Subject: Left arm for above-elbow wearers

We need a left prosthetic arm for people who have lost the arm above the elbow. It is worn on a shoulder harness and powered by the wearer's own body, with a hand that opens and closes. We are a small 3D-printing workshop with a little metalworking, and make each arm to order, about 40 a year. We can't pay for moulds, and nobody here has time for long hand fitting. It must be a cheap product.

Our first wearer's stump, in its liner, ends 190 mm below the shoulder joint. It is 90 mm across 50 mm above its end, and 70 mm across 20 mm above it. To match his sound arm, the elbow belongs 318 mm below the shoulder joint and the fingertips 690 mm. Our harness straps are 25 mm webbing and 15 mm tape.

The arm should weigh about 900 g. It must carry 2 kg hung at the wrist and hold 0.5 kg in the hand. The fixed elbow must stand 45 N at the wrist, about 10 N m. The elbow should go from straight to a right angle, hold against push and pull, and have settings no more than 20 degrees apart. A loaded forearm must not drop while he resets it.

The shoulder should follow him from 25 degrees back to 80 forward, and the upper arm should turn 40 degrees each way. The palm must face up, inward or down, and the hand must come off for washing. He has only his other hand to set all this.

He can pull about 100 N over 45 mm with his shoulders. From that we want a pinch of at least 12 N. The arm will meet sweat and rain.

The designer's answer:

**What the loads come to**

The wearer supplies 100 N over 45 mm, and everything the hand does must come out of that. The elbow has two separate duties. Fixed, it bears 10 N m. Released, it must still hold up the forearm: 0.5 kg at 0.30 m gives 1.5 N m, and forearm and hand add about 0.7. While he grips with 100 N, the cable under the elbow's 5.5 mm roller pulls the forearm down with up to 0.55 more, so about 2.8 N m. The harness carries 45 N plus the arm's 10 N, 55 N in all. While he grips, the sheath's anchor on the yoke takes his 100 N too, across the layers; its rib has still to be calculated and load-tested.

At 40 a year, each sized to its wearer, the large pieces are filament prints in PETG. Steel goes where a print would break.

**Hanging the arm on the shoulder**

A single rigid shoulder shell would have to match chest and back exactly. Instead, an arched yoke carries two 3 mm plates, each on a pivot with 20 degrees of swing either way, so they settle when the straps are drawn up. Their slots take the webbing and tape.

The yoke's stem stands about 52 mm outside the arm's middle. There 55 N gives 2.9 N m. A section of 36 by 6.5 mm sees 11 MPa, and about 17 where the groove round the disc leaves 5.3 mm. The yoke is printed lying on the outer face of its shoulder disc, so this stress runs along the layers.

The shoulder swings from 30 degrees back to 90 forward. It has no lock, because the stump moves it. A cork ring of 45 by 35 mm under 280 N steadies it: 0.45 × 280 N × 20 mm is 2.5 N m.

**Turning the upper arm round the stump**

The turntable could sit below the stump on a small ring. At 15 mm mean radius it would need about 420 N for a useful drag. Wrapped round the stump at 42 mm, a cork ring needs 150 N for 2.9 N m. The socket's floor therefore hangs as a bowl through the turntable into the lower module. Broad printed lugs end the turn at 45 degrees each way.

**An elbow that locks and also brakes**

Friction alone could hold 10 N m, but on a 20 mm mean radius it needs 10 / (0.45 × 0.020) = 1,100 N, squeezing printed cheeks all day. A toothed lock needs no squeeze. At a pitch radius of 26 mm its tooth carries 385 N. The tooth is 3.6 mm wide at its root and 3.42 mm thick, and sees about 105 MPa with the load at mid-depth, or 180 with it at the tip. PETG fails at roughly half the lower figure, so sector and pawl are laser-cut from 304 stainless plate, which yields at about 205.

Eight notches, 15 degrees apart, cover 0 to 105 degrees. The pawl's pivot lies on the line of the tooth's load and the flanks slope only 6 degrees, so friction keeps the tooth in under load both ways. Two 4 mm dowels carry the sector in the printed tongue. At the worst angle one takes under 700 N over 20 mm of length, about 9 MPa on the PETG.

Releasing the lock needs a hand, and so does moving the forearm. The pull ring's plunger therefore clicks over a ridge after 5 mm and stays out until pushed. Meanwhile a cork ring of the shoulder's size under 390 N holds 3.5 N m, against the 2.8 needed.

All three brakes have four disc springs in series. At the elbow they are compressed 1.2 mm in all, so 0.3 mm of cork wear uses a quarter of that and not all of it. I estimate 2.8 N m then, which leaves nothing to spare.

**Getting a pinch out of 100 N**

The fingers need 15 mm of travel. A direct cable would use 15 mm of the wearer's pull and waste the rest. A pulley block in the forearm trades 30 mm for 15 and doubles the force, to 200 N before friction. I estimate 14 N at the fingertips; direct pull would give about half, which is too little.

The cable must also cross the elbow. Round a roller of 5.5 mm working radius, straightening the arm from a right angle costs 8.6 mm, so the wearer pulls 39 mm. At 13 mm radius it would cost 20 mm and overrun his 45.

A balance bar shares the pull. With arms of 8 and 29 mm, index and middle finger get 78 percent. A rocker with a cam slot brings the thumb home early in the stroke and then holds it, without drawing further on the pull.

**Fingers without pins**

Pins and springs at ten joints would mean at least twenty small parts to fit. Each joint instead has one piece of laser-cut rubber, barbed into slots, which is bearing and return spring together. Nine are 3 mm thick. The thumb's outer one is 2 mm, so that joint closes onto its stop first. Tendons are 1 mm UHMWPE braid, good for about 900 N and loaded to 100 N at most, when the bar rests on its stop. Rubber pads give grip.

**A wrist that turns and comes off**

A sprung catch drops into five notches 45 degrees apart, from palm up to palm down. Like the elbow's lock it clicks open and stays open. A bayonet lug keeps the hand on until it is turned 45 degrees past the last notch, so it can't fall off in ordinary use.

The spigot's printed layers lie across it, so an 8 by 1 mm stainless tube inside takes the bending. The hand's weight and 45 N at the wrist band's far edge give about 1.3 N m there, 37 MPa in the tube.

**The way of the cable**

A 1.5 mm braided line runs in a lined 5 mm sheath from the yoke, in a bow behind the socket, through a port in the lower module to the elbow. It passes under the roller, round the pulley and back to a tensioner, whose thumbwheel gives or takes 11 mm. A steel rope link goes on through the centre of the wrist, so turning the hand doesn't change its length. There are no electric parts.

**Making the pieces**

Each print lies so that its main pull runs along the layers where it can. Stop lugs that must stand across them are made broad. Holes for pressed pins and bushes are reamed, and threads in the prints are heat-set inserts. Bushes, roller and pulley are turned acetal; the shoulder sleeve and thumbwheel are turned aluminium. Screws, disc springs, dowels, sheath and elbow axle are bought.

**Assembly and service**

The hand is built first: hinges, digits, return spring, carriage and tendons, then the palm cover. Sector, tensioner and pulley block go into the tongue before the forearm shell slides on. The hand enters its bayonet, and its link is hooked on through a hatch. Pawl and plunger go into the elbow housing, then the forearm, axle and springs. Turntable, socket and yoke follow, and the cable is tensioned last.

Two screws open the palm, and a third frees it from the wrist band. A key through the stump's end pad reaches the turntable's brake.

**Check against the brief**

- Tooling: met; no piece needs a mould. Forty builds a year without long hand fitting: to be tested, as hinges are pressed in and tendons tied by hand.
- Elbow and reach: met; 318 mm to the elbow and 688 mm to the fingertip. The socket leaves 2 to 2.5 mm round the stump at the two heights given, but only 1 mm at 29 mm above its end if it tapers evenly. The stump must be measured there before printing, and the cup's neck widened if it is fuller; the fit is then to be tested.
- Straps: met; the plates' slots are at least 30 mm long for the webbing and 18 mm for the tape, and the slider's eye is 17.5 mm.
- Mass: missed. I estimate 1,020 g against 900, most of the excess in the elbow and its steel lock. Before the first is delivered, the arm must lose 120 g and still stand 45 N at the wrist, or the buyer must agree to a heavier one.
- 45 N at the wrist with the elbow locked: met in the lock by calculation; the printed pieces are to be load-tested. The 2 kg load is less than half of this.
- 0.5 kg in the hand: to be tested.
- Elbow: met; 0 to 105 degrees in 15 degree steps, held both ways.
- No drop when released: met by calculation with 0.5 kg in the hand and new cork; to be tested with worn and wet cork. Missed with 2 kg at the wrist, which needs about 5.6 N m while he grips: no arm goes to a wearer until the elbow's brake holds that on worn cork and the printed cheeks are shown to bear its squeeze. The forearm will then be stiffer to set. The model doesn't yet have this stronger brake, nor the 120 g saving.
- Shoulder and upper arm: the stops allow 30 back, 90 forward, and 45 each way, more than asked. Whether the sheath's bow is long enough with both at their ends together is to be tested.
- Wrist and removable hand: met, though the link must be unhooked first.
- Setting with one hand: to be tested. Elbow and wrist have click-open catches and the upper arm turns against friction, but the catches' hold and the unhooking of the hand's link have to be tried.
- Pull: 39 of the 45 mm with the arm straight, by geometry alone. The 6 mm left must cover the stretch of line and straps at 100 N, which has to be measured before release. Pinch of 12 N: to be tested.
- Sweat and rain: the forearm has a drain hole, and the lock's plates are stainless; to be tested.
- Cost: not costed, so "cheap" isn't shown; print hours, metalwork, bought parts and bench time must be priced before the first order.

I accept three more weak spots. An elbow that stops at 105 degrees makes it hard to reach the mouth. The hand has no grip lock, so the wearer must keep pulling to hold an object. The wrist coupling is this arm's own, so a standard hook needs an adapter.

design.py (build123d, millimetres) builds the pieces and their assembly, and ends with product, the parts list, where each made piece names the folder of its shop programs. Its other words: bodies: what moves as one, the first standing still; joins: how the copies of a body hold; joints: a tree, each at 0 in the pose drawn; stops: copies that meet at the end of a range; loops: pins that close a linkage; couples: gears, screws, belts and cables; followers: pushed along until they touch; springs: their two ends; cables: drawn only; order: each copy with the way it comes from, and how far; show: about six seconds of the product at work; stands: false if it is held, hung or bolted down; mounted: what a wall, door or bench holds; along: threaded on before the wire is fixed; pushed: stays until it is moved on; limbs: a latch, tab or flap that bends as part of its piece; carries: the load of its use; yearly: how many are made in a year; spec: the ratings, loads, sizes and flows of such a product; drives: what moves each axis; tools: tool points with their payload. Part 1 of 4:

FILE: design.py
"""Body-powered above-elbow prosthesis, left, with a honeycomb shoulder harness.

The arm's frame has its origin on the elbow axis: z up the upper arm, the forearm along -x, the outside toward -y.
"""

import functools
import math

from build123d import *


ELBOW_HEIGHT = 65  # above the tip of the little finger
GAP = 0.3  # sliding clearance of prints, a side
PRESS = 0.03  # interference of pins and bushes in the prints' reamed holes; each is also knurled or shut in
LEAD_IN = 0.4  # chamfer of turned ends
FAR = 120  # reach of cutters

# Harness
PLATE_T, PLATE_RIM, PLATE_LEAN, CHEST_YAW = 3, 0.6, 13, 6
CHEST_PIVOT, BACK_PIVOT = (-48.5, 63, 329.5), (68, 32.5, 346)
PLATE_SWING = 20
SLOT_W, SLOT_RIM_W = 5.5, 16
CHEST_EDGES = [
    [(-39, 14.5), (-24.5, 15.5), (-8, 13.5)], [(-8, 13.5), (5, 7), (11, -8)], [(11, -8), (12.5, -33), (17.5, -66)], [(17.5, -66), (11.5, -86.5), (-2, -102)],
    [(-2, -102), (-17.5, -88.5), (-39, -78.5)], [(-39, -78.5), (-59.5, -64), (-74, -40)], [(-74, -40), (-55.5, -16.5), (-39, 14.5)],
]
CHEST_FIELD = [(-37, 1), (-17.5, -1), (3, -12.5), (5, -31), (9.5, -55.5), (2, -61), (-5, -89.5), (-18.5, -79.5), (-32, -72), (-36, -64), (-51.5, -54.5), (-63, -41), (-48.5, -19.5)]
CHEST_SLOTS = [[(-32, 9.5), (-18.5, 7)], [(10, -67), (2.5, -96)], [(-69.5, -46), (-57.5, -60.5), (-42, -70)]]
CHEST_CELLS = dict(origin=(-23.5, -33.5), pitch=10.8, tilt=-2)
BACK_EDGES = [
    [(-8, 14), (20, 18), (49, 17)], [(49, 17), (59, 2), (74, -12)], [(74, -12), (85, -38), (83, -82)], [(83, -82), (74, -97), (64, -114)],
    [(64, -114), (46, -122), (26, -116)], [(26, -116), (-8, -82), (-16, -30)], [(-16, -30), (-14, -4), (-8, 14)],
]
BACK_FIELD = [(47, 2), (58, -6), (70, -16), (78, -32), (72, -44), (69, -67), (68, -96), (58, -108), (44, -106), (24, -97), (2, -78), (-8, -40), (-7, -16), (10, -13), (13, 1)]
BACK_SLOTS = [[(20, 9), (33, 9)], [(79, -50), (76, -79)], [(23, -105), (46, -114)]]
BACK_CELLS = dict(origin=(54, -33), pitch=10, tilt=9)
CELL_WEB = 2.1
SPINE_TOP, SPINE_SLANT, SPINE_L, SPINE_W = (51, 8.5), 53, 90, 15  # solid band across the back plate's cells
ANCHOR_AT, ANCHOR_L, ANCHOR_W = (20, 25, 12), 12, 12  # the sheath's anchor, from the back pivot
ANCHOR_FOOT, ANCHOR_RIB = [(-8, 31), (-8, 9), (8, 4)], [(-34, 19), (-34, 13), (-6, 9), (12, 9)]
SLIDER_T, SLIDER_NOSE, SLIDER_KNOT, SLIDER_EYE_AT, SLIDER_EYE, SLIDER_BAR = 6, 9, (8, 5.5), 18, (2.5, 17.5), 5  # for 15 mm tape
YOKE_T, YOKE_BEND, YOKE_STEM_W, YOKE_STEM_T = 5, 26, 36, 6.5
YOKE_CROWN, CROWN_T, YOKE_SPAN, YOKE_STEM_FRONT, YOKE_FOOT, YOKE_REACH, BACK_LUG_SLANT = 390, 10, (-14, 12), -9, 300, (-30, 70), 150
CHEST_BAND = [[(58, 321.5), (36, 330.5), (11, 349), (YOKE_SPAN[0], 378)], [(YOKE_SPAN[1], 384), (26, 368), (47, 351), (64, 341)]]
BACK_BAND = [[(27, 339), (4, 353), (-10, 368), (YOKE_SPAN[0], 382)], [(YOKE_SPAN[1], 390), (20, 383), (32, 377), (46, 374)]]
LUG_R, LUG_L, LUG_SLANT, LUG_IN, LUG_OUT, LUG_RING = 11.5, 25, 27, 0.5, 6.7, 14.5
POST_D, POST_HEAD, POST_SEAT = 5, (9, 1.5), 6
PLATE_STOP, PLATE_STOP_H = (5.5, 9.2, 85, (-90, 90)), 3  # a stop's lugs: inner and outer radius, width and places in degrees

# Shoulder
SHOULDER_Z, BOSS_R, BOSS_OUT, BOSS_IN = 318, 24, 47.5, 34.8
SHOULDER_RANGE = (-30, 90)
SLEEVE_D, SLEEVE_FLANGE, SLEEVE_PILOT, SLEEVE_END_GAP, FLANGE_T = 8, 14, 3, 1.5, 0.8
BRAKE_D, BRAKE_BORE, BRAKE_T, BRAKE_SQUEEZE = 45, 35, 1.5, 0.2  # cork rings of shoulder and elbow
DISC_GAP, DISC_Z, DISC_RIM_Z, DISC_CONE, DISC_GROOVE, CAP_R, CAP_TOP_Z = 0.8, 7.6, 7.9, (21.5, 9.2), 0.9, 17, 10.4  # heights above the socket's boss
CAP_HUB_R, CAP_HUB_Z, CAP_SEAT_Z, SHOULDER_STOP, SHOULDER_STOP_H = 7.5, 5, 6.3, (10, 16.5, 40, (-30, 150)), 3.6
STOP_FOOT, STOP_MOUTH = 0.6, 0.4  # sloping feet of the shoulder's lugs, and the chamfer of their slots
SLEEVE = dict(bore=5.3, d=SLEEVE_D, flange=SLEEVE_FLANGE, length=FLANGE_T + SLEEVE_PILOT + CAP_HUB_Z - SLEEVE_END_GAP)

# Socket and turntable
SEAM_Z, SOCKET_RIM_Z, SOCKET_R, SOCKET_WALL, SOCKET_CHAMFER = 145, 207, 49.5, 2.6, (2.3, 6)
SOCKET_ROWS = [(SEAM_Z, SOCKET_R, 2), (SOCKET_RIM_Z, SOCKET_R, 2), (240, SOCKET_R, 2.12), (267, SOCKET_R, 2.35), (293, 48.5, 2.9), (SHOULDER_Z + 4, 47.6, 3.3)]  # height, half width, fullness
WING_EDGE = [(-32, SOCKET_RIM_Z), (-17, 211.5), (-8, 224), (-4, 241), (3, 267), (11, 293), (17.5, SHOULDER_Z)]  # across the diagonal, height
WING_WALLS = (SOCKET_WALL, SOCKET_WALL, SOCKET_WALL, 3.2, 5, 7)  # row by row
WING_VENT = (112, 243)  # angle, height
WING_FACET = (55, 51.8, 270)  # the flat along the wing's front edge: angle, radius, and the height of its foot
FLOOR_R, LAND_R, LAND_Z, CORK_T, FLOOR_H = 45, 40.2, 147.5, 2, 13
FLOOR_Z = LAND_Z + CORK_T
BOWL_Z, BOWL_WALL, BOWL_BEND, BOWL_SIDE, PAD_R, PAD_T = 122.5, 2.2, 14, 35, 20, 6  # floor of the cup, and its radius there before the bend
DECK_Z, DECK_T, DECK_RIBS, DECK_HOLES, HUB_R, HUB_TOP_R, HUB_H = 110, 3.5, 6, (35, 12), 9.5, 19.5, 6
SEAM_SCREW_Z, SEAM_SCREW_R, SEAM_POCKET, SEAM_ANGLES = 154.5, 47.3, 6.2, (0, 90, 180, 270)
STUD_Z, STUD_SEAT, STUD_HOLE, STUD_ROOM, KEY_HOLE = 114.6, 3.2, 6.4, 13, 6
TURN_STOP, DECK_STOP, DECK_STOP_H, TURN_RANGE = (8, 27, 45, (45, 225)), (17, 27, 45, (135, 315)), 5.5, 45

# Lower module
MODULE_Z, MODULE_R, MODULE_TOP_R = 50, 41.5, 46.5
MODULE_WALL, SPIGOT_R, SPIGOT_Z = 2.4, 37, 73
TAPER_Z, SCOOP_Z, SCOOP_FRONT, SCOOP_REAR = (64, 94), 68, 36, 68
MODULE_SCREW_Z, MODULE_HEAD_R, MODULE_ANGLES = 65, 40.7, (60, 120, 240, 300)
SHEATH_D, SHEATH_SEAT_Z, SHEATH_BOSS, PORT_ANGLE, PORT_Z, PORT_SLANT, PORT_L = 5, 69, 12, 225, 118, 55, 52

# Elbow
ELBOW_ROWS = [(-25.5, -7, 5, 17, 3), (-23.5, -15, 12, 21.5, 3), (-18, -23.5, 20, 26, 3.1), (-8, -30, 27, 30, 3.3), (5, -35, 31.5, 33, 3.5), (20, -39, 35, 36.3, 3.6), (36, -40.2, 37.5, 39.7, 3.6), (MODULE_Z, -40.5, 40, 42.5, 3.4)]  # height, front, rear, half width, fullness
CHEEK_Y, CHEEK_LEAN, CORNER_CONE, RECESS_D, RECESS_Y = 31.5, 10.5, (48, 29), 16, (-19.8, 23)
TONGUE_Y, TONGUE_TOP, TONGUE_BOTTOM, TONGUE_R, HEEL_X, HEEL_R = 13, 33.5, -31.5, 28, 18, 6
TONGUE_WAIST, REST_AT, REST_D, REST_H = (-20, -27.5), (3, -8), 8, 1.3
TONGUE_CORNER_X, TONGUE_BLEND = -12, 10
SLOT_ROOF = [(-22, 38), (-35, MODULE_Z - 1)]
SLOT_Y = TONGUE_Y + FLANGE_T + 0.2
HOUSING_POCKETS = [(SPIGOT_Z, 64.6, 0), (64.6, 52, 17), (52, 30, 2 * SLOT_Y + 6), (30, 12, 2 * SLOT_Y + 6)]  # top, bottom, width of the bridge left
ELBOW_RANGE = (-90, 15)  # 0 to 105 degrees of bend
AXLE_D, AXLE_L, AXLE_HEAD, AXLE_THREAD, RUNNING_BORE, HEAD_BORE, BUSH_D = 6, 35, (10, 4.5), (5, 9.5), 6.1, 10.1, 9  # ISO 7379
BUSH = dict(bore=RUNNING_BORE, d=BUSH_D + PRESS, flange=14, length=FLANGE_T + 5)
DISC_SEAT_Y = 19  # floor of the disc springs' guide in the inner ear
BRAKE_Y = SLOT_Y + BRAKE_SQUEEZE - BRAKE_T  # seat of the cork ring on the tongue
LOCK_T, SECTOR_R, NOTCH_DEPTH, NOTCH_W, NOTCH_FLANK, LOCK_STEP, LOCK_PLAY = 3.42, 27.5, 3, 3.4, 6, 15, 0.1
PAWL_ANGLE, PAWL_ARM, PAWL_BOSS_R, PAWL_BACK = 65, 22, 4.8, 7.5
LOCK_Y = LOCK_T / 2 + 0.25
SECTOR_END, SECTOR_KNEE, SECTOR_TAIL, SECTOR_HOLES, SECTOR_HOLE_D = 11, (-8, -22), [(-21, -6), (-21, 15)], (-105, 55, 120), 10
SECTOR_SLOT = [(-24, 40), (-24, -23), (-8, -23), (4, -28), (4, -40), (40, -40), (40, 40)]
RELIEF_X, RELIEF_R, RELIEF_Y = 4, SECTOR_R - NOTCH_DEPTH - 1, LOCK_Y + 1.5  # way of the pawl between the tongue's cheeks
SECTOR_PINS, PIN_D, PIN_L, PAWL_PIN_L, PIN_BORE = [(-15, 11), (-4, -15)], 4, 24, 30, 4.1
PULL_Z, PULL_TRAVEL, LEVER_X, LEVER_HEAD = 56, 5, 17, 5
PAWL_ROOM = [(8, 0), (40, 0), (40, 21), (32, 21), (21, 34), (21, PULL_Z - 4), (8, PULL_Z - 4)]
PLUNGER_W, PLUNGER_H, PLUNGER_X, NOSE_X, NOSE_BORE, LOCK_SPRING_X, LOCK_SPRING_BORE = 7, 10.5, (-12.5, 22), -30.5, 8.1, -25, 10
LEAF_X, LEAF_T, LEAF_SLIT, BUMP_X, BUMP_H, RIDGE_X, DETENT_IN, DETENT_HOLD = (-9.7, 10.5), 2, 1.5, (-7.7, -7.3), 1.3, (-11.5, -10.7), 35, 55
LEAF_Z = LEAF_T - PLUNGER_H / 2
KNOB_D, STEM_D, RING_X, RING_D, RING_WIRE = 8, 5, -48, 22, 1.6
KNOB_STUD, KNOB_RELIEF, KNOB_HOLE = 5, (2.3, 1.1), 2.3
LINE_D, LINE_Y, ROLLER_R, ROLLER_D, PULLEY_R, PULLEY_D, PULLEY_W, PULLEY_GROOVE = 1.5, 4.8, 5.5, 13, 8.5, 20, 5, 2.15
ROLLER_ROOM = [(0, -ROLLER_D / 2 - 1), (40, -ROLLER_D / 2 - 1), (40, 40), (-7, 40), (-3, 0), (0, 0)]

# Forearm
FOREARM_ROWS = [(-207, -26.2, 14.2), (-184, -25.9, 15.2), (-160, -27, 18.6), (-130, -29.7, 25), (-100, -31.7, 30.7), (-70, -32.7, 34.6), (-50, -32.8, 35.8), (-16, -32.5, 36)]  # x, bottom, top
FOREARM_WALL, SEAT_Z, SEAT_R, PLUG_X = 2, 1, (29.4, 31), (-84, -47)
FOREARM_SEAM, SEAM_W = (-94, -32, 31.7), 0.7  # x, bottom, top
FOREARM_RIM = [(-54.5, 40), (-48.7, 24.5), (-42, 7), (-31, -14.5), (-18, -35)]
DRAIN_AT, DRAIN_D = (-153, -21, -14.5), 1.6
TONGUE_SHOULDER_X = -49.5
PLUG_POCKETS = [(-52, 17.5, 3, 17), (-28, 0, 17, 20)]  # x of the floor, y, z, diameter
WINDOW_X, WINDOW_Z, KEY_X, KEY_Z, KEY_GROOVES = (-77, -56), (-14.5, 24), (-50.5, -40), (-14.5, -7.5), (-12.3, -9.7)
SHELL_SCREW_X, SHELL_ANGLES, SHELL_HEAD_R, SHELL_INSERT_R = -67, (-45, 45), 33.4, 29.5
WHEEL_AT, WHEEL_D, WHEEL_L, WHEEL_HUB, FLUTES, FLUTE_D = (-16.8, -2), 24, 15.5, (12, 4.5), 20, 3.175
FLUTE_R, WHEEL_TURN = WHEEL_D / 2 + 0.7, 216
SET_SCREW_Z, SET_SCREW_L = WHEEL_HUB[1] + WHEEL_L / 2, 6
WHEEL_BORE, DRAW_SCREW_X, DRAW_X, DRAW_W, DRAW_L, DRAW_TRAVEL, DRAW_WALL = 4.1, -50, -92, 9, 14, 11, 2
DRAW_EYE_Y, DRAW_LUG, DRAW_END_WALL = -9.5, (5, 6), 4
FALLS, BLOCK_X, BLOCK_ENDS, BLOCK_W, BLOCK_H, BLOCK_ROOM, BLOCK_HOOK = 2, -143, (-24, 5.5), 9, 14, 20, -20
GUIDE_W, GUIDE_T, GUIDE_LIP, GUIDE_END_X, WRIST_WALL_X, WRIST_WALL_R = 13.2, 2.5, 1.5, -171, -167.5, 15
HATCH_X, HATCH_H, LINK_D, LINK_STOP = (-164.5, -139), 22, 1.5, (5, 5)
LINE_TUNNEL = ((-3, LINE_Y, -ROLLER_R), (PLUG_X[0] - 1, PULLEY_R, -6))

# Wrist
WRIST_X, WRIST_Z, BAND_X = -207, -6, -232
BAND_ROWS = [(BAND_X, -22, 20, -34, 16.8, 2.3), (-227, -22.3, 20.5, -32.2, 18, 2.3), (-221, -22.5, 21, -30, 18.2, 2.25), (-213, -21, 20.6, -27.4, 15.4, 2.1), (WRIST_X - GAP, -20.2, 20.2, -26.2, 14.2, 2)]
WRIST_BONE, BONE_R, BONE_H = (-222, -21, 2), 6.5, 1.8
WRIST_D, GROOVE_D, GROOVE_X, WRIST_END_X, WRIST_BORE, WRIST_TUBE = 20, 16, (-196, -191), -185, 5.6, (8, 1, 32)
WRIST_USE, WRIST_STEP, WRIST_OFF, BAYONET_AT, BAYONET_W = 90, 45, 135, 90, 70  # degrees
WRIST_RANGE = (-WRIST_USE, WRIST_OFF)
WRIST_STOP = (13, 17.5, 30, (180 - sum(WRIST_RANGE) / 2,))
CATCH_PIVOT, CATCH_X, CATCH_FACE, CATCH_W, CATCH_FLOOR, CATCH_SWING, CATCH_PIN = (-188, 15.2), (-205, -171), (19.6, 21), 14, 11.3, 20, (3, 22)
TOOTH_X, TOOTH_W, TOOTH_Y, TOOTH_TAPER, CATCH_SPRING_X, CATCH_SPRING_Y, CATCH_SPRING_BORE = (-203.5, GROOVE_X[0] - GAP), 3.5, 8, 10, -178.5, (5, 17), 5.6
CATCH_LEAF, CATCH_LEAF_X, DISH_AT, DISH_R = (1.8, 1.2), -186, (-177.5, 28.5), 13  # the leaf's thickness, slit and root; the finger dish
CLICK_R, CLICK_H, CLICK_LAND, CLICK_AT, CLICK_SWING = (14.6, 17), 1, 0.3, 13, 16.5  # the leaf's bump: its angle about the pin, and the swing at which it tops the ridge
STUB, STUB_L, STUB_Z, STUB_SCREW = (24, 32), 14, -8, (-225, -13.5)

# Hand. Rows: x, back, palm, bottom, top, fullness, and the ball of the thumb as y, z, radius
PALM_ROWS = [
    (-320, -10, 6, -54, 12.5, 4, 0, 3, 3), (-307, -11.8, 7, -58, 14.6, 4, 4, 6, 5), (-297, -13.4, 10.5, -60, 15.3, 3.4, 8, 8, 6), (-288, -15, 13, -59.5, 15.5, 3, 16, 12, 7.5),
    (-280, -16.2, 15, -58.5, 16, 2.7, 27, 18.5, 9), (-269, -17.6, 17, -56.5, 16, 2.5, 30.5, 21, 11.5), (-257, -19.3, 19, -51, 15.5, 2.4, 22, 14.5, 13.5),
    (-244, -21, 20, -42, 15.5, 2.3, 9, 4.5, 12.5), (BAND_X - 0.1, -22, 20, -34, 16.2, 2.3, 1, 2, 8),
]
KNUCKLE_Y, FINGER_CURL = -3, 8
KNUCKLES = {"index": (-306, 5.5, -1, -5), "middle": (-308, -14.5, 2, -11), "ring": (-304, -33.5, 5, 0), "little": (-296, -51, 8.5, 0)}  # x, z, splay, roll
THUMB_AT, THUMB_SPREAD, THUMB_DROOP, THUMB_ROLL = (-271, 35, 21), 57, 12, -48
THUMB_ROOT = [(-10, 7), (-4, 10), (2, 10.3), (10, 9)]  # along, radius
THUMB_DIMPLES = [(-8.2, 0.6, 2.6), (-10.2, 3.6, 1.6)]  # along, toward the pad, diameter
THUMB_RIBS, RIB_SLANT, RIB_X, RIB_GROOVE = (16.6, 18.8), 27, (25, 37), (0.8, 0.4)  # slanting grooves in the ball of the tip: places, reach, width and depth
FINGER_ROWS = [(-17, -9.4, 6, 7.5), (-8, -9.9, 9, 8.7), (0, -9.6, 9.3, 8.9), (14, -8.3, 8.3, 8.1), (28.5, -8, 8, 7.8), (38, -6, 8, 7), (46, -4.6, 8.4, 6.6), (49.5, -3, 10.3, 6.8), (52, -1.6, 11.8, 7), (56, 1, 13.8, 6.7)]  # along, back, pad, half width
THUMB_ROWS = [(-14, -9.5, 8, 8.5), (-6, -10.2, 10, 10), (0, -10, 10, 10), (13, -8.2, 8.2, 8.3), (25, -7.4, 8.8, 8.2), (33.5, -4.6, 12.8, 8.6), (41.5, 1, 13.4, 7.4)]
PHALANX, THUMB_PHALANX, TIP_DOME = 28.5, 26, 6.5
LONG_TIP, LITTLE, LITTLE_TIP = 1.05, 0.94, 0.88
FINGER_FLEX, THUMB_FLEX = 70, 30
KNUCKLE, FINGER_JOINT, THUMB_JOINT = (14, 9, FINGER_FLEX), (7, 7, FINGER_FLEX), (5.5, 8.5, THUMB_FLEX)  # length of the hood, radius of the cheeks, flexion
HOOD_W, HOOD_UNDER, NAIL_L, NAIL_W, NAIL_SLANT, CREASE_ROW, CREASE_H = 9.4, 3.8, 10, 9, 44, 7, 0.35
BEVEL_TOP, CHIN = 10.4, 2.8
FLEX_FREE, FLEX_NECK, FLEX_BARB, FLEX_LAND, FLEX_NOSE, FLEX_HEAD, FLEX_L, FLEX_WINDOW = 8, 6.4, 0.8, 1, 5.4, 4.5, 23, 2.6
FLEX_EYE, FLEX_MOUTH = (4.5, 10, 2.4), (0.8, 0.6, 0.4)  # a head's eye: from, to, width; a seat's lead-in: depth, at the edges, at the faces
STIFF, SOFT, FLEX_BOW = (3, 10), (2, 6), 0.3  # thickness of a hinge and slant of its seats; a bent hinge lies that far toward the palm on the whole
GRIP_T, GRIP_SUNK, FINGER_PAD, THUMB_PAD, PAD_SLOTS = 2, 1, (8.6, 6.6), (12.5, 8.6), (3.4, 1.5, 7)  # pitch, width and length of the slots between the thumb's ribs
FINGER_FACET, THUMB_FACET = (19, 0, (0.5, 3.3, 0), 90), (30, 60, (-2.2, 2, 0.7), 40)  # a pad's seat from the middle of the tip: tilt, turn, place, spin
TENDON_D, CHANNEL, TENDON_ARM, THUMB_ARM, LIP_R, LIP_D = 1, (1.6, 1.8), 5.8, 5.5, 5, 2.2  # height and width of a channel
BOW_PALM, BOW_LITTLE, BOW_SEGMENT, BOW_THUMB, BOW_SLANT, FINGER_MOUTH, THUMB_MOUTH = (-13, 8.5), (-9, 8), (12, 45), (10, 30), 22, (5.5, 35), (3.5, 20)  # places and slants of the lips
BOW_SLOT = [(-14, 10.6), (0, 6.6), (0, 11.3), (-14, 11.6)]
TIE_D, TIE_ROOM, FINGER_TIE, THUMB_TIE = 3, (6.6, 3.4), (16, 4.8, 0), (11.5, 6.3, -90)  # post of a tendon: its place from the joint, and the turn of its pocket
CARRIAGE_AT, CARRIAGE_X, CARRIAGE_W, CARRIAGE_H, CARRIAGE_ROOM, CARRIAGE_HOOK, STROKE = -271, (-5, 18.5), 9, 10, 18, 15, 15
RETURN_SPRING_X, RETURN_SPRING_BORE = -220, 9.3
BAR_W, BAR_END, BAR_KNEE, BAR_T, BAR_ARMS, BAR_SWING, BAR_PIN_L, BOLLARD_R, BOLLARD_GROOVE, GROOVE_FLARE = 14, 4.5, -10, 4.2, (8, -29), 25, 14, 3.5, 1.6, 28
ROCKER_AT, ROCKER_Y, ROCKER_POST, ROCKER_SWING, ROCKER_WALL, RAMP, RAMP_BEND = (-287, -3), (5.3, 9), 5, 10, 3, 6, 6  # RAMP: the carriage's travel that brings the thumb home
ROCKER_ARM, ROCKER_BOSS, ROCKER_BOSS_D, THUMB_LINE_Y, THUMB_BEND_Z, ADJUSTER_OUT = 22, (7, 17), 7.4, 10, 15.5, 3
CAVITY_Y, HOLLOW_Y = (-2.6, CARRIAGE_H / 2 + 0.2), -10
CAVITY_EDGE = [(-283, 7.5), (-283, -41), (-249.5, -41), (-245, -36.5), (-245, 7.5)]
COVER_EDGE = [(-294, 3), (-285.5, 9), (-243, 9), (-236.3, 2), (-236.3, -29), (-249.5, -42.5), (-285.5, -42.5), (-285.5, -32), (-292.5, -28), (-292.5, -12), (-294, -7)]
COVER_SCREWS, COVER_SEAT = [(-288, -24), (-240.7, -22)], 8

# Bought hardware
BUTTON_HEADS = {3: (5.7, 1.65, 2), 5: (9.5, 2.75, 3), 6: (10.5, 3.3, 4)}  # ISO 7380: across, high, key
SUNK_HEADS = {3: (6.72, 1.86, 2)}  # ISO 10642
LOCKNUTS = {5: (8, 4.7, 6.2), 6: (10, 5.2, 7)}  # ISO 7040: across flats, hexagon, high
INSERTS = {3: 4, 4: 6, 5: 6}  # heat-set inserts: length; the hole is d + 1
WASHERS, WAVE_T = {5: (5.3, 10, 1), 6: (6.4, 12, 1.6)}, 0.5  # ISO 7089: bore, across, thick
SHIM = (6, 12, 1)  # DIN 988
DISCS, DISC_FLAT = 4, 0.3
SHOULDER_DISC, ELBOW_DISC, TURN_DISC = (5.2, 15, 0.5, 0.625), (6.2, 15, 0.6, 0.75), (6.2, 12.5, 0.35, 0.46)  # bore, across, thick, high as fitted: 280, 390 and 150 N
FITTING = dict(stud=(5, 6), collar=(8, 3), barrel=(6.5, 8), bore=2.2)  # end of the sheath; diameters and lengths
ADJUSTER = dict(thread=(3, 10), head=(6, 3), bore=1.3)  # of the thumb's tendon

UP = (Align.CENTER, Align.CENTER, Align.MIN)
DOWN = (Align.CENTER, Align.CENTER, Align.MAX)
UPRIGHT = Plane((0, 0, 0), x_dir=(0, 0, 1), z_dir=(0, 1, 0))


def sin(angle):
    return math.sin(math.radians(angle))


def cos(angle):
    return math.cos(math.radians(angle))


def tan(angle):
    return math.tan(math.radians(angle))


def clock(r, angle):
    """A point of the elbow's side view, at an angle from straight up toward the rear."""
    return r * sin(angle), r * cos(angle)


def facing(origin, way, x_dir=None):
    """A place whose z points that way."""
    return Plane(origin, x_dir=x_dir, z_dir=way).location


def radial(angle, r, z):
    """A place on the upper arm, at an angle from the front toward the outside; its z points outward."""
    return facing((-r * cos(angle), -r * sin(angle), z), (-cos(angle), -sin(angle), 0), (0, 0, 1))


def sideways(x, y, z, way=-1):
    """A place whose z points to the outside of the arm (-1) or toward the body (1)."""
    return facing((x, y, z), (0, way, 0), (1, 0, 0))


def lengthways(x, y, z, way=-1):
    """A place whose z points toward the hand (-1) or toward the elbow (1)."""
    return facing((x, y, z), (way, 0, 0), (0, 1, 0))


def spot(place, x=0, y=0, z=0):
    return (place * Pos(x, y, z)).position


# Places
CHEST = Pos(CHEST_PIVOT) * Rot(Z=CHEST_YAW - 90) * Rot(X=90 - PLATE_LEAN)
BACK = Pos(BACK_PIVOT) * Rot(Z=90) * Rot(X=90 - PLATE_LEAN)
ANCHOR = BACK * Pos(ANCHOR_AT)  # x across the back, toward the sound shoulder
SHEATH_ENDS = [ANCHOR * lengthways(-ANCHOR_L, 0, 0), Pos(ROLLER_R, LINE_Y, SHEATH_SEAT_Z)]  # z points into the sheath
SHOULDER = sideways(0, -BOSS_OUT, SHOULDER_Z)
PITCH_R = SECTOR_R - NOTCH_DEPTH / 2
PAWL_PIVOT = (PITCH_R * sin(PAWL_ANGLE) - PAWL_ARM * cos(PAWL_ANGLE), PITCH_R * cos(PAWL_ANGLE) + PAWL_ARM * sin(PAWL_ANGLE))
PORT = radial(PORT_ANGLE, MODULE_TOP_R - 1.5, PORT_Z) * Rot(Y=90 - PORT_SLANT)
SHELL_SCREWS = [facing((SHELL_SCREW_X, 0, SEAT_Z), (0, cos(a), sin(a)), (1, 0, 0)) for a in SHELL_ANGLES]
STUB_HEAD = sideways(STUB_SCREW[0], STUB[0] / 2 + 4, STUB_SCREW[1], 1)
FINGERS = {name: Pos(x, KNUCKLE_Y, z) * Rot(Z=180 - FINGER_CURL) * Rot(Y=splay) * Rot(X=180 + roll) for name, (x, z, splay, roll) in KNUCKLES.items()}
THUMB = Pos(THUMB_AT) * Rot(Z=180 - THUMB_SPREAD) * Rot(Y=THUMB_DROOP) * Rot(X=THUMB_ROLL)
SHEATH_BOW = [("yoke", (76, 17, 371), (1, -5, -2)), ("yoke", (98, 32, 266), (7, 5, -6)), ("socket", (149, 73, 198), (0, 0, -1)), ("socket", (122, 57, 149), (-8, -3, -4))]  # points and headings
CARRIAGE = Pos(CARRIAGE_AT, 0, WRIST_Z)
ROCKER = sideways(ROCKER_AT[0], 0, ROCKER_AT[1], 1)
ADJUSTER_SEAT = facing((ROCKER_ARM, ROCKER_BOSS[1], THUMB_LINE_Y), (0, 1, 0))  # on the rocker


# Sculpted bodies

def outline(points):
    return Wire([Edge.make_spline(points, periodic=True, parameters=list(range(len(points) + 1)))])


def oval(y0, y1, z0, z1, n, count):
    """Points round an oval; n is 2 for an ellipse and more for a fuller one."""
    points = []
    for k in range(count):
        c, s = cos(360 * (k + 0.5) / count), sin(360 * (k + 0.5) / count)
        reach = (abs(c) ** n + abs(s) ** n) ** (-1 / n)
        points.append(((y0 + y1 + c * reach * (y1 - y0)) / 2, (z0 + z1 + s * reach * (z1 - z0)) / 2))
    return points


def section(x, y0, y1, z0, z1, n):
    return outline([(x, y, z) for y, z in oval(y0, y1, z0, z1, n, 24)])


def band_section(x, *sizes):
    """The wrist's oval, with the swell of the wrist bone."""
    points = [Vector(x, y, z) for y, z in oval(*sizes, 32)]
    return outline([p - Vector(0, BONE_H * math.exp(-((p - Vector(WRIST_BONE)).length / BONE_R) ** 2), 0) for p in points])


def hand_section(x, y0, y1, z0, z1, n, ball_y, ball_z, ball_r):
    """The palm's oval, blended into a lobe that reaches from the hand's middle to the ball of the thumb."""
    middle, points = Vector(0, -1, 1), []
    ball = Vector(0, ball_y, ball_z) - middle
    for y, z in oval(y0, y1, z0, z1, n, 360):
        ray = Vector(0, y, z) - middle
        along, aside = ball.dot(ray.normalized()), ball.cross(ray.normalized()).length
        if along <= 0:
            lobe = ball_r
        elif aside * ball.length < ball_r * along:
            lobe = along + math.sqrt(ball_r ** 2 - aside ** 2)
        else:
            lobe = ball_r * ball.length / aside
        points.append(Vector(x, 0, 0) + middle + ray.normalized() * (ray.length ** 5 + lobe ** 5) ** (1 / 5))
    fine = Edge.make_spline(points[270::3] + points[:270:3], periodic=True)
    return outline([fine @ (k / 40) for k in range(40)])


def even(rows, count):
    """Rows at even steps, on curves that pass through the given ones and never overshoot them."""
    steps = [math.hypot(b[0] - a[0], max(abs(v - u) for u, v in zip(a[1:5], b[1:5]))) for a, b in zip(rows, rows[1:])]
    rates = [[(v - u) / h for u, v in zip(a, b)] for a, b, h in zip(rows, rows[1:], steps)]
    slopes = [rates[0], *([2 * p * q / (p + q) if p * q > 0 else 0 for p, q in zip(a, b)] for a, b in zip(rates, rates[1:])), rates[-1]]
    out = []
    for i in range(count):
        s, k = i * sum(steps) / (count - 1), 0
        while k < len(steps) - 1 and s > steps[k]:
            s, k = s - steps[k], k + 1
        t, h = s / steps[k], steps[k]
        out.append([(1 + 2 * t) * (1 - t) ** 2 * a + t * (1 - t) ** 2 * h * p + t * t * (3 - 2 * t) * b + t * t * (t - 1) * h * q for a, b, p, q in zip(rows[k], rows[k + 1], slopes[k], slopes[k + 1])])
    return out


def skin(rows, count=14, at=Plane.XY, shape=section):
    """A smooth solid along x through rows (x, y0, y1, z0, z1, n)."""
    return Solid.make_loft([at * shape(*row) for row in even(rows, count)])


def block(x, y, z):
    """A box between two values on each axis."""
    return Solid.make_box(x[1] - x[0], y[1] - y[0], z[1] - z[0], Plane((x[0], y[0], z[0])))


def rod(start, end, d):
    way = Vector(end) - Vector(start)
    return Solid.make_cylinder(d / 2, way.length, Plane(start, z_dir=way))


def turned(points):
    """A body of revolution about z through (radius, z) points."""
    return Solid.revolve(Face(Wire.make_polygon([(r, 0, z) for r, z in points])), 360, Axis.Z)


def ring_piece(inner, outer, start, end):
    arcs = [Edge.make_circle(r, start_angle=start, end_angle=end) for r in (inner, outer)]
    return Face(Wire([*arcs, *(Edge.make_line(arcs[0] @ t, arcs[1] @ t) for t in (0, 1))]))


def lugs(stop, swing=(0, 0), room=0):
    """A stop's lugs about the origin; with their swing and room at their sides, the slots in which they run."""
    inner, outer, width, places = stop
    return [ring_piece(inner - room, outer + room, a + swing[0] - width / 2, a + swing[1] + width / 2) for a in places]


def insert_hole(d, deeper=2):
    """The seat of a heat-set insert below z = 0, with room for the screw's tip."""
    depth = INSERTS[d]
    return turned([(0, 1), ((d + 1) / 2, 1), ((d + 1) / 2, -depth), (d / 2 + 0.2, -depth), (d / 2 + 0.2, -depth - deeper), (0, -depth - deeper)])


def sunk_hole(d, depth):
    """The seat of an ISO 10642 head whose top lies at z = 0."""
    head, clear = SUNK_HEADS[d][0] / 2, d / 2 + 0.2
    return turned([(0, 3), (head + 0.4, 3), (head + 0.4, 0.4), (clear, clear - head), (clear, -depth), (0, -depth)])


# Harness

def honeycomb(field, origin, pitch, tilt):
    """Six-sided cells, cut off at the field's edge; crumbs are left solid."""
    cell = Face(Wire.make_polygon([Vector((pitch - CELL_WEB) / 2 / cos(30), 0).rotate(Axis.Z, 60 * k) for k in range(6)]))
    places = [Pos(origin) * Rot(Z=tilt) * Pos(i * pitch * cos(30), (j + i % 2 / 2) * pitch) for i in range(-8, 7) for j in range(-9, 6)]
    cells = Compound([place * cell for place in places]) & field
    return [face for face in cells.faces() if face.area > 0.16 * cell.area and face.area > 0.75 * face.outer_wire().length]


def strap_slots(slots, width):
    """Slots for webbing: the long ones take 25 mm, the short ones 15 mm."""
    for points in slots:
        SlotArc(Edge.make_three_point_arc(*points) if len(points) == 3 else Edge.make_line(*points), width)


def harness_plate(edges, field, slots, cells, rims, slant):
    """A flat plate about its pivot; z = 0 is the face away from the wearer."""
    with BuildPart() as plate:
        with BuildSketch():
            with BuildLine():
                for points in edges:
                    ThreePointArc(*points)
            make_face()
            add(honeycomb(field, **cells), mode=Mode.SUBTRACT)
        extrude(amount=-PLATE_T)
        with BuildSketch(Plane.XY.offset(-PLATE_T)):
            strap_slots(slots, SLOT_RIM_W if rims else SLOT_W + 5)
        extrude(amount=PLATE_T + PLATE_RIM * rims)
        with BuildSketch():
            strap_slots(slots, SLOT_W)
            Circle(POST_D / 2 + 0.15)
        extrude(amount=2 * PLATE_T, both=True, mode=Mode.SUBTRACT)
        with BuildSketch(Rot(Z=slant)):  # swing stop
            add(lugs(PLATE_STOP))
        extrude(amount=PLATE_STOP_H)
    return plate.part


def make_chest_plate():
    return harness_plate(CHEST_EDGES, Face(Wire.make_polygon(CHEST_FIELD)), CHEST_SLOTS, CHEST_CELLS, True, LUG_SLANT)


def make_back_plate():
    with BuildSketch() as field:
        Polygon(*reversed(BACK_FIELD), align=None)
        with Locations(Pos(SPINE_TOP) * Rot(Z=SPINE_SLANT) * Pos(-SPINE_L / 2, 0)):
            Rectangle(2 * SPINE_L, SPINE_W, mode=Mode.SUBTRACT)
    return harness_plate(BACK_EDGES, field.sketch, BACK_SLOTS, BACK_CELLS, False, BACK_LUG_SLANT)


def make_strap_slider():
    """The hanger at the grip cable's end, which is knotted in its window. The control strap is sewn round the bar of its eye; it has no guide, and so lines up with the pull."""
    (knot_x, knot_d), (eye_l, eye_w) = SLIDER_KNOT, SLIDER_EYE
    half = [(0, SLIDER_NOSE / 2), (knot_x, SLIDER_NOSE / 2 + 1), (SLIDER_EYE_AT - eye_l, eye_w / 2 + 3), (SLIDER_EYE_AT + eye_l / 2 + SLIDER_BAR, eye_w / 2 + 3)]
    with BuildPart() as slider:
        with BuildSketch() as plate:
            Polygon(*((x, -y) for x, y in half), *reversed(half), align=None)
            fillet(plate.vertices().filter_by_position(Axis.X, 1, FAR), 3)
            with Locations((SLIDER_EYE_AT, 0)):
                SlotOverall(eye_w, eye_l, rotation=90, mode=Mode.SUBTRACT)
            with Locations((knot_x, 0)):
                Circle(knot_d / 2, mode=Mode.SUBTRACT)
        extrude(amount=SLIDER_T / 2, both=True)
        add(rod((0, 0, 0), (knot_x, 0, 0), LINE_D + 0.4), mode=Mode.SUBTRACT)
    return slider.part


def shoulder_disc():
    """The yoke's disc, about the socket's boss: the seat of the cork below, rim, cone and the seat of the cap above."""
    bore, (cone_r, cone_z), cork_z = SLEEVE_D / 2 + 0.15, DISC_CONE, BRAKE_T - BRAKE_SQUEEZE
    inner, outer, cap, hub = BRAKE_BORE / 2 - GAP, BRAKE_D / 2 + GAP, CAP_R + GAP, CAP_HUB_R + GAP
    return turned([(bore, DISC_GAP), (inner, DISC_GAP), (inner, cork_z), (outer, cork_z), (outer, DISC_GAP), (BOSS_R, DISC_GAP), (BOSS_R, DISC_RIM_Z), (cone_r + DISC_GROOVE, DISC_RIM_Z), (cone_r + DISC_GROOVE, DISC_Z - 1),
                   (cone_r, DISC_Z - 1), (cone_r, DISC_Z), (cap + 1, cone_z), (cap, cone_z), (cap, DISC_Z), (hub, DISC_Z), (hub, CAP_HUB_Z), (bore, CAP_HUB_Z)])


def arch(y, out):
    """The room under the yoke's arch at y, grown by out: its legs lie along the two plates."""
    def leg(place, z):
        plane = Plane(place).offset(LUG_IN + 0.5 + out)
        n, o = plane.z_dir, plane.origin
        return o.X - (n.Y * (y - o.Y) + n.Z * (z - o.Z)) / n.X, z

    top, foot = YOKE_CROWN + CROWN_T * out / YOKE_T, YOKE_FOOT + out
    with BuildSketch(Plane.XZ.offset(-y)) as room:
        Polygon(leg(CHEST, foot), leg(BACK, foot), leg(BACK, top), leg(CHEST, top), align=None)
        fillet(room.vertices().group_by(Axis.Y)[-1], YOKE_BEND + out)
    return room.sketch.face().outer_wire()


def band(edges, way):
    """One leg of the yoke as seen from the front, drawn out toward the chest (-1) or the back (1)."""
    with BuildPart() as leg:
        with BuildSketch(Plane.YZ):
            with BuildLine():
                lower, upper = Spline(*edges[0]), Spline(*edges[1])
                Polyline(lower @ 1, (YOKE_SPAN[0], YOKE_CROWN + 2 * CROWN_T), (YOKE_SPAN[1], YOKE_CROWN + 2 * CROWN_T), upper @ 0)
                Line(upper @ 1, lower @ 0)
            make_face()
        extrude(amount=FAR, dir=(way, 0, 0))
    return leg.part


def make_yoke():
    bend = BOSS_OUT + DISC_GAP + YOKE_SPAN[0]
    outer, inner = (Solid.make_loft([arch(y, out) for y in (YOKE_REACH[0] - (out == 0), YOKE_REACH[1] + (out == 0))], ruled=True) for out in (YOKE_T, 0))
    legs = band(CHEST_BAND, -1) + band(BACK_BAND, 1)
    with BuildPart() as yoke:
        add(outer)
        add(inner, mode=Mode.SUBTRACT)
        add(legs, mode=Mode.INTERSECT)
        with BuildSketch(Plane.YZ):  # stem, which thickens over the point of the shoulder
            for r, crown, mode in ((bend + YOKE_STEM_T, YOKE_CROWN + CROWN_T, Mode.ADD), (bend, YOKE_CROWN, Mode.SUBTRACT)):
                with Locations((YOKE_SPAN[0], crown - r)):
                    Circle(r, mode=mode)
                    Rectangle(r, FAR, align=(Align.MAX, Align.MAX), mode=mode)
            with Locations((YOKE_SPAN[0], SHOULDER_Z)):
                Rectangle(FAR, FAR, align=(Align.MAX, Align.MIN), mode=Mode.INTERSECT)
        extrude(amount=YOKE_STEM_W / 2, both=True)
        with BuildSketch(Plane.XZ.offset(-YOKE_SPAN[0])):  # its front edge sweeps back to the crown
            Polygon((-YOKE_STEM_W / 2, YOKE_CROWN - bend), (YOKE_STEM_FRONT, YOKE_CROWN + CROWN_T + 1), (-YOKE_STEM_W, YOKE_CROWN + CROWN_T + 1), align=None)
        extrude(amount=FAR, mode=Mode.SUBTRACT)
        with Locations(SHOULDER):
            Cylinder(BOSS_R - 0.5, CAP_TOP_Z, align=UP, mode=Mode.SUBTRACT)
        add(SHOULDER * shoulder_disc())
        with BuildSketch(Plane(SHOULDER).offset(DISC_GAP)):  # swing stop
            add(lugs(SHOULDER_STOP))
        extrude(amount=-SHOULDER_STOP_H)
        with BuildSketch(Plane(SHOULDER).offset(DISC_GAP)):  # its lugs stand across the layers, on sloping feet
            add(lugs(SHOULDER_STOP))
            offset(amount=STOP_FOOT, kind=Kind.INTERSECTION)
        extrude(amount=-2 * STOP_FOOT, taper=45)
        x, y, z = ANCHOR_AT
        half = ANCHOR_W / 2
        head = [(x, y - half), (x, y + half), (x - ANCHOR_L, y + half)]
        with BuildSketch(Plane(BACK).offset(LUG_IN + 1)):  # the back leg widens into a web that carries the sheath's anchor
            Polygon(*ANCHOR_FOOT, *head, align=None)
        extrude(amount=LUG_OUT - LUG_IN - 1)
        with BuildPart():  # the cable pulls across the layers, so a tapered rib leads the anchor's moment into the leg
            with BuildSketch(Plane(BACK).offset(LUG_IN + 1)) as rib:
                Polygon(*ANCHOR_RIB, *head, (x - ANCHOR_L, y - half), align=None)
                fillet(rib.vertices().sort_by_distance((x - ANCHOR_L, y - half, 0))[0], 1.8)
            extrude(amount=z + half - LUG_IN - 1)
            rise = Vector(x - ANCHOR_L - ANCHOR_RIB[0][0], 0, z + half - LUG_OUT)
            split(bisect_by=Plane(BACK * facing((x - ANCHOR_L, 0, z + half), (rise.Z, 0, -rise.X))))
        line = LINE_D / 2 + 0.25  # the mouth flares, so that the cable can follow the strap
        add([ANCHOR * lengthways(0, 0, 0) * turned([(0, 0), (2 * line + 0.5, 0), (line + 0.4, 1), (line, 2.5), (line, ANCHOR_L), (0, ANCHOR_L)]), SHEATH_ENDS[0] * insert_hole(5, 0.6)], mode=Mode.SUBTRACT)
        for place, slant in ((CHEST, LUG_SLANT), (BACK, BACK_LUG_SLANT)):
            with BuildSketch(Plane(place * Pos(0, 0, LUG_IN) * Rot(Z=slant))) as lug:
                Rectangle(LUG_L + 3, 2 * LUG_R, align=(Align.MIN, Align.CENTER))
                fillet(lug.vertices().group_by(Axis.X)[-1], 4)
                Circle(LUG_R)
            extrude(amount=LUG_OUT - LUG_IN)
            with Locations(place * Pos(0, 0, LUG_OUT)):
                Cylinder(LUG_RING / 2, 1, align=UP)
            with Locations(place * Pos(0, 0, POST_SEAT)):
                Cylinder(POST_HEAD[0] / 2 + 0.8, YOKE_T, align=UP, mode=Mode.SUBTRACT)
                Cylinder(POST_D / 2 + 0.1, 3 * YOKE_T, mode=Mode.SUBTRACT)
            with BuildSketch(Plane(place * Rot(Z=slant))):
                add(lugs(PLATE_STOP, (-PLATE_SWING, PLATE_SWING), GAP))
            extrude(amount=PLATE_STOP_H + GAP, mode=Mode.SUBTRACT)
    return yoke.part


# Shoulder

def bush_profile(bore, d, flange, length):
    """A flanged bush, from the back of its flange."""
    return [(bore / 2, 0), (flange / 2, 0), (flange / 2, FLANGE_T), (d / 2, FLANGE_T), (d / 2, length - LEAD_IN), (d / 2 - LEAD_IN, length), (bore / 2, length)]


def revolved(points):
    with BuildPart() as part:
        with BuildSketch(Plane.XZ):
            Polygon(*points, align=None)
        revolve(axis=Axis.Z)
    return part.part


def make_shoulder_sleeve():
    """The yoke's journal. It is piloted in the socket's boss, and its flange spreads the pull of the nut.
    It ends well short of the cap, so that the disc springs press the cork and not the sleeve."""
    return revolved(bush_profile(**SLEEVE))


def make_friction_washer():
    """Disc springs press it, and follow it as it beds in. At a friction of 0.45 it holds 3.5 N m at the elbow and 2.5 N m at the shoulder when new,
    and 2.8 and 2.2 N m after 0.3 mm of wear and creep. At the shoulder its wide rim also takes the arm's tilt."""
    with BuildPart() as washer:
        with BuildSketch():
            Circle(BRAKE_D / 2)
            Circle(BRAKE_BORE / 2, mode=Mode.SUBTRACT)
        extrude(amount=BRAKE_T)
    return washer.part


def make_shoulder_cap():
    """A low dome, with a sunk hub for the screw's nylon washer; z = 0 is the socket's boss."""
    well, rim_z = WASHERS[5][1] / 2 + 0.5, CAP_TOP_Z - 0.8
    with BuildPart() as cap:
        with BuildSketch(Plane.XZ):
            with BuildLine():
                dome = TangentArc((well + 0.7, CAP_TOP_Z), (CAP_R, rim_z), tangent=(1, 0))
                Polyline(dome @ 1, (CAP_R, DISC_Z + 0.2), (CAP_HUB_R, DISC_Z + 0.2), (CAP_HUB_R, CAP_HUB_Z), (2.7, CAP_HUB_Z), (2.7, CAP_SEAT_Z), (well, CAP_SEAT_Z), (well, CAP_TOP_Z - 0.7), dome @ 0)
            make_face()
        revolve(axis=Axis.Z)
    return cap.part


# Socket and turntable

def socket_body(rows):
    return skin([(z, -r, r, -r, r, n) for z, r, n in rows], 12, UPRIGHT)

def make_socket():
    floor_top, seat_r, inner_r = FLOOR_Z + FLOOR_H, FLOOR_R + GAP, SOCKET_R - SOCKET_WALL
    room = socket_body([(max(z, floor_top + 14), r - wall, n) for (z, r, n), wall in zip(SOCKET_ROWS, WING_WALLS)])
    with BuildPart() as cutter:  # one flank of the wing, cut square to the wall
        with BuildSketch(Plane((0, 0, 0), x_dir=(1, -1, 0), z_dir=(-1, -1, 0))):
            with BuildLine():
                edge = Spline(*WING_EDGE, tangents=[(1, 0), (0.24, 1)], tangent_scalars=(1, 1))
                Polyline(edge @ 1, (WING_EDGE[-1][0], SHOULDER_Z + 20), (-FAR, SHOULDER_Z + 20), (-FAR, SOCKET_RIM_Z), edge @ 0)
            make_face()
        extrude(amount=FAR)
    with BuildPart() as socket:
        add(socket_body(SOCKET_ROWS))
        add(room, mode=Mode.SUBTRACT)
        add(turned([(0, SEAM_Z - 1), (seat_r + 1, SEAM_Z - 1), (seat_r + 0.5, SEAM_Z), (seat_r, SEAM_Z + 0.5), (seat_r, floor_top - 2), (FLOOR_R - 2, floor_top + GAP), (FLOOR_R - 2, floor_top + 2),
                    (inner_r - 0.3, floor_top + 14), (inner_r - 0.3, floor_top + 15), (0, floor_top + 15)]), mode=Mode.SUBTRACT)  # the floor's seat and shoulder
        in_r, rise = SOCKET_CHAMFER
        add(turned([(SOCKET_R - in_r * 7 / 6, SEAM_Z - rise / 6), (SOCKET_R + in_r, SEAM_Z - rise / 6), (SOCKET_R + in_r, SEAM_Z + 2 * rise)]), mode=Mode.SUBTRACT)
        add([cutter.part, cutter.part.mirror(Plane.YZ)], mode=Mode.SUBTRACT)
        add(block((-FAR, FAR), (10, FAR), (SOCKET_RIM_Z, SHOULDER_Z + 20)), mode=Mode.SUBTRACT)
        add(block((-FAR, FAR), (-FAR, FAR), (SHOULDER_Z - 0.5, SHOULDER_Z + 20)), mode=Mode.SUBTRACT)
        angle, r, z = WING_FACET
        add(radial(angle, r, z) * block((0, SHOULDER_Z - z), (-20, 20), (0, 10)), mode=Mode.SUBTRACT)
        add(SHOULDER * turned([(0, 0), (BOSS_R - 1, 0), (BOSS_R - 1, -2.5), (BOSS_R - 10, BOSS_IN - BOSS_OUT), (0, BOSS_IN - BOSS_OUT)]))
        with Locations(SHOULDER):  # face of the cork, and pilot of the sleeve
            Cylinder(BOSS_R + GAP, 3, align=UP, mode=Mode.SUBTRACT)
            Cylinder(SLEEVE_D / 2 + 0.1, SLEEVE_PILOT, align=DOWN, mode=Mode.SUBTRACT)
        with Locations(SHOULDER * Pos(0, 0, -SLEEVE_PILOT)):  # recess of the locknut, which guides the disc springs
            Cylinder(SHOULDER_DISC[1] / 2 + GAP, BOSS_OUT - BOSS_IN, align=DOWN, mode=Mode.SUBTRACT)
        with BuildSketch(Plane(SHOULDER)):  # slots of the yoke's lugs
            add(lugs(SHOULDER_STOP, SHOULDER_RANGE, GAP))
        extrude(amount=SHOULDER_STOP_H - DISC_GAP + 0.6, both=True, mode=Mode.SUBTRACT)
        with BuildSketch(Plane(SHOULDER)):  # their mouths clear the lugs' feet as the cork wears
            add(lugs(SHOULDER_STOP, SHOULDER_RANGE, GAP))
            offset(amount=STOP_MOUTH, kind=Kind.INTERSECTION)
        extrude(amount=-2 * STOP_MOUTH, taper=45, mode=Mode.SUBTRACT)
        with Locations(*(radial(a, SEAM_SCREW_R, SEAM_SCREW_Z) for a in SEAM_ANGLES)):
            Box(SEAM_POCKET, SEAM_POCKET, 4, align=UP, mode=Mode.SUBTRACT)
            Cylinder(1.7, 8, mode=Mode.SUBTRACT)
        with Locations(radial(WING_VENT[0], SOCKET_R, WING_VENT[1])):
            Cylinder(1, 12, mode=Mode.SUBTRACT)
    return socket.part


def bowl(r, bottom, bend, top):
    """A cup with a flat floor and a side that widens a little."""
    with BuildPart() as cup:
        with BuildSketch(Plane.XZ) as half:
            Polygon((0, bottom), (r, bottom), *top, (0, top[-1][1]), align=None)
            fillet(half.vertices().sort_by_distance((r, bottom, 0))[0], bend)
        revolve(axis=Axis.Z)
    return cup.part


def make_socket_floor():
    """The end of the cup, which hangs into the lower module so that 78 mm of the stump are enclosed. Its rim runs on the cork.
    Two broad lugs, each a sector of its hub, end the turn together and share a knock on the forearm."""
    top, neck = FLOOR_Z + FLOOR_H, LAND_R - 0.5
    with BuildPart() as floor:
        add(bowl(BOWL_SIDE + BOWL_WALL, BOWL_Z - BOWL_WALL, BOWL_BEND + BOWL_WALL, [(neck, LAND_Z), (neck, FLOOR_Z), (FLOOR_R, FLOOR_Z), (FLOOR_R, top - 2), (FLOOR_R - 2, top)]))
        add(turned([(0, STUD_Z - STUD_SEAT), (HUB_R, STUD_Z - STUD_SEAT), (HUB_TOP_R, BOWL_Z - BOWL_WALL), (0, BOWL_Z - BOWL_WALL)]))
        with BuildSketch(Plane.XY.offset(STUD_Z - STUD_SEAT)):
            add(lugs(TURN_STOP))
        extrude(amount=BOWL_Z - STUD_Z + STUD_SEAT)
        add(bowl(BOWL_SIDE, BOWL_Z, BOWL_BEND, [(neck - BOWL_WALL, LAND_Z), (neck - 0.7, SEAM_SCREW_Z + 2.5), (FLOOR_R - 3, top)]), mode=Mode.SUBTRACT)
        add(turned([(0, DECK_Z), (STUD_HOLE / 2, DECK_Z), (STUD_HOLE / 2, STUD_Z), (STUD_ROOM / 2, STUD_Z), (STUD_ROOM / 2, BOWL_Z + 1), (0, BOWL_Z + 1)]), mode=Mode.SUBTRACT)
        add([radial(a, FLOOR_R - 0.1, SEAM_SCREW_Z) * insert_hole(3, 0.6) for a in SEAM_ANGLES], mode=Mode.SUBTRACT)
    return floor.part


def make_friction_disc():
    with BuildPart() as disc:
        with BuildSketch():
            Circle(FLOOR_R - 0.5)
            Circle(LAND_R, mode=Mode.SUBTRACT)
        extrude(amount=CORK_T)
    return disc.part


def make_end_pad():
    """A hexagon key reaches the turntable's screw through its hole."""
    with BuildPart() as pad:
        Cylinder(PAD_R, PAD_T, align=UP)
        Cylinder(KEY_HOLE / 2, PAD_T, align=UP, mode=Mode.SUBTRACT)
    return pad.part


# Lower module

def module_radius(angle, z):
    """A tube that narrows toward the elbow, scooped in front and behind below an edge that dips at the sides."""
    def taper(height):
        t = min(max((height - TAPER_Z[0]) / (TAPER_Z[1] - TAPER_Z[0]), 0), 1)
        return t * t * (3 - 2 * t)

    edge = SCOOP_Z + abs(cos(angle)) * (SCOOP_FRONT if cos(angle) > 0 else SCOOP_REAR)
    share = taper(z) if z >= edge else taper(edge) * (max(z - SCOOP_Z, 0) / (edge - SCOOP_Z + 0.01)) ** 2
    return MODULE_R + (MODULE_TOP_R - MODULE_R) * share


def module_body(bottom, top, inset):
    levels = [bottom + (top - bottom) * k / 30 for k in range(31)]
    return Solid.make_loft([outline([spot(radial(a, module_radius(a, z) - inset, z)) for a in range(220, 580, 8)]) for z in levels])


def make_lower_module():
    bore, ceiling, deck = SPIGOT_R + GAP, LAND_Z - DECK_T, DECK_Z - DECK_T
    room = turned([(0, SPIGOT_Z), (bore - 2, SPIGOT_Z), (bore + 20, SPIGOT_Z + 22), (bore + 20, deck), (0, deck)])
    room += turned([(0, DECK_Z), (LAND_R + 20, DECK_Z), (LAND_R + 20, ceiling - 20), (LAND_R, ceiling), (LAND_R, LAND_Z + 1), (0, LAND_Z + 1)])
    with BuildPart() as module:
        add(module_body(MODULE_Z, LAND_Z, 0))
        add(module_body(SPIGOT_Z - 1, LAND_Z + 2, MODULE_WALL) & room, mode=Mode.SUBTRACT)  # hollow below the deck, and above it for the socket's floor
        add(turned([(0, MODULE_Z - 1), (bore + 1.8, MODULE_Z - 1), (bore, MODULE_Z + 0.8), (bore, SPIGOT_Z + 4), (0, SPIGOT_Z + 4)]), mode=Mode.SUBTRACT)
        add(turned([(FLOOR_R, LAND_Z + 1), (FLOOR_R, SEAM_Z + 0.3), (FLOOR_R + 3, SEAM_Z - 2.7), (FLOOR_R + 3, LAND_Z + 1)]), mode=Mode.SUBTRACT)  # pilot into the socket
        with BuildSketch(Plane.XY.offset(deck)):  # ribbed hub that traps the turntable's locknut
            Circle(HUB_R)
            with PolarLocations(0, DECK_RIBS, PORT_ANGLE + 180 / DECK_RIBS):
                Rectangle(MODULE_R, MODULE_WALL, align=(Align.MIN, Align.CENTER))
            RegularPolygon(LOCKNUTS[6][0] / 2 + 0.15, 6, major_radius=False, mode=Mode.SUBTRACT)
        extrude(amount=-HUB_H)
        with BuildSketch(Plane.XY.offset(deck)):  # the sheath passes one of the deck's holes
            Circle(STUD_HOLE / 2)
            with PolarLocations(DECK_HOLES[0], DECK_RIBS, PORT_ANGLE):
                Circle(DECK_HOLES[1] / 2)
        extrude(amount=DECK_T, mode=Mode.SUBTRACT)
        with BuildSketch(Plane.XY.offset(DECK_Z)):  # blocks that the floor's lugs meet
            add(lugs(DECK_STOP))
        extrude(amount=DECK_STOP_H)
        with BuildSketch(Plane.XY.offset(DECK_Z)):  # their sloping feet
            add(lugs(DECK_STOP))
            offset(amount=1.1, kind=Kind.INTERSECTION)
        extrude(amount=1.3, taper=45)
        add([radial(a, MODULE_HEAD_R, MODULE_SCREW_Z) * sunk_hole(3, 6) for a in MODULE_ANGLES], mode=Mode.SUBTRACT)
        with Locations(radial(0, MODULE_R, PULL_Z)):
            Cylinder(STEM_D / 2 + 0.5, 12, mode=Mode.SUBTRACT)
        with Locations(radial(0, MODULE_TOP_R, SEAM_Z - 2)):  # tick of the turntable's middle position
            Box(2, 2, 1.2, mode=Mode.SUBTRACT)
        with Locations(PORT):  # port of the sheath, which lets its end fitting through
            Cylinder(FITTING["collar"][0] / 2 + GAP, PORT_L, mode=Mode.SUBTRACT)
    return module.part


# Elbow

def tongue_outline(grow=0.0):
    """The tongue from the side: a flat top, a round end, and the heel that stops the straight arm."""
    r, top = TONGUE_R + grow, TONGUE_TOP
    with BuildSketch() as outline:
        with BuildLine():
            rear = ThreePointArc(clock(r, TONGUE_BLEND), (r, 0), (HEEL_X, -math.sqrt(r * r - HEEL_X ** 2)))
            heel = RadiusArc((HEEL_X, TONGUE_BOTTOM + HEEL_R), (HEEL_X - HEEL_R, TONGUE_BOTTOM), HEEL_R)
            Line(rear @ 1, heel @ 0)
            Polyline(heel @ 1, TONGUE_WAIST, (PLUG_X[0], TONGUE_WAIST[1]), (PLUG_X[0], top), (TONGUE_CORNER_X + 3 * grow, top), rear @ 0)
        make_face()
    return outline.sketch
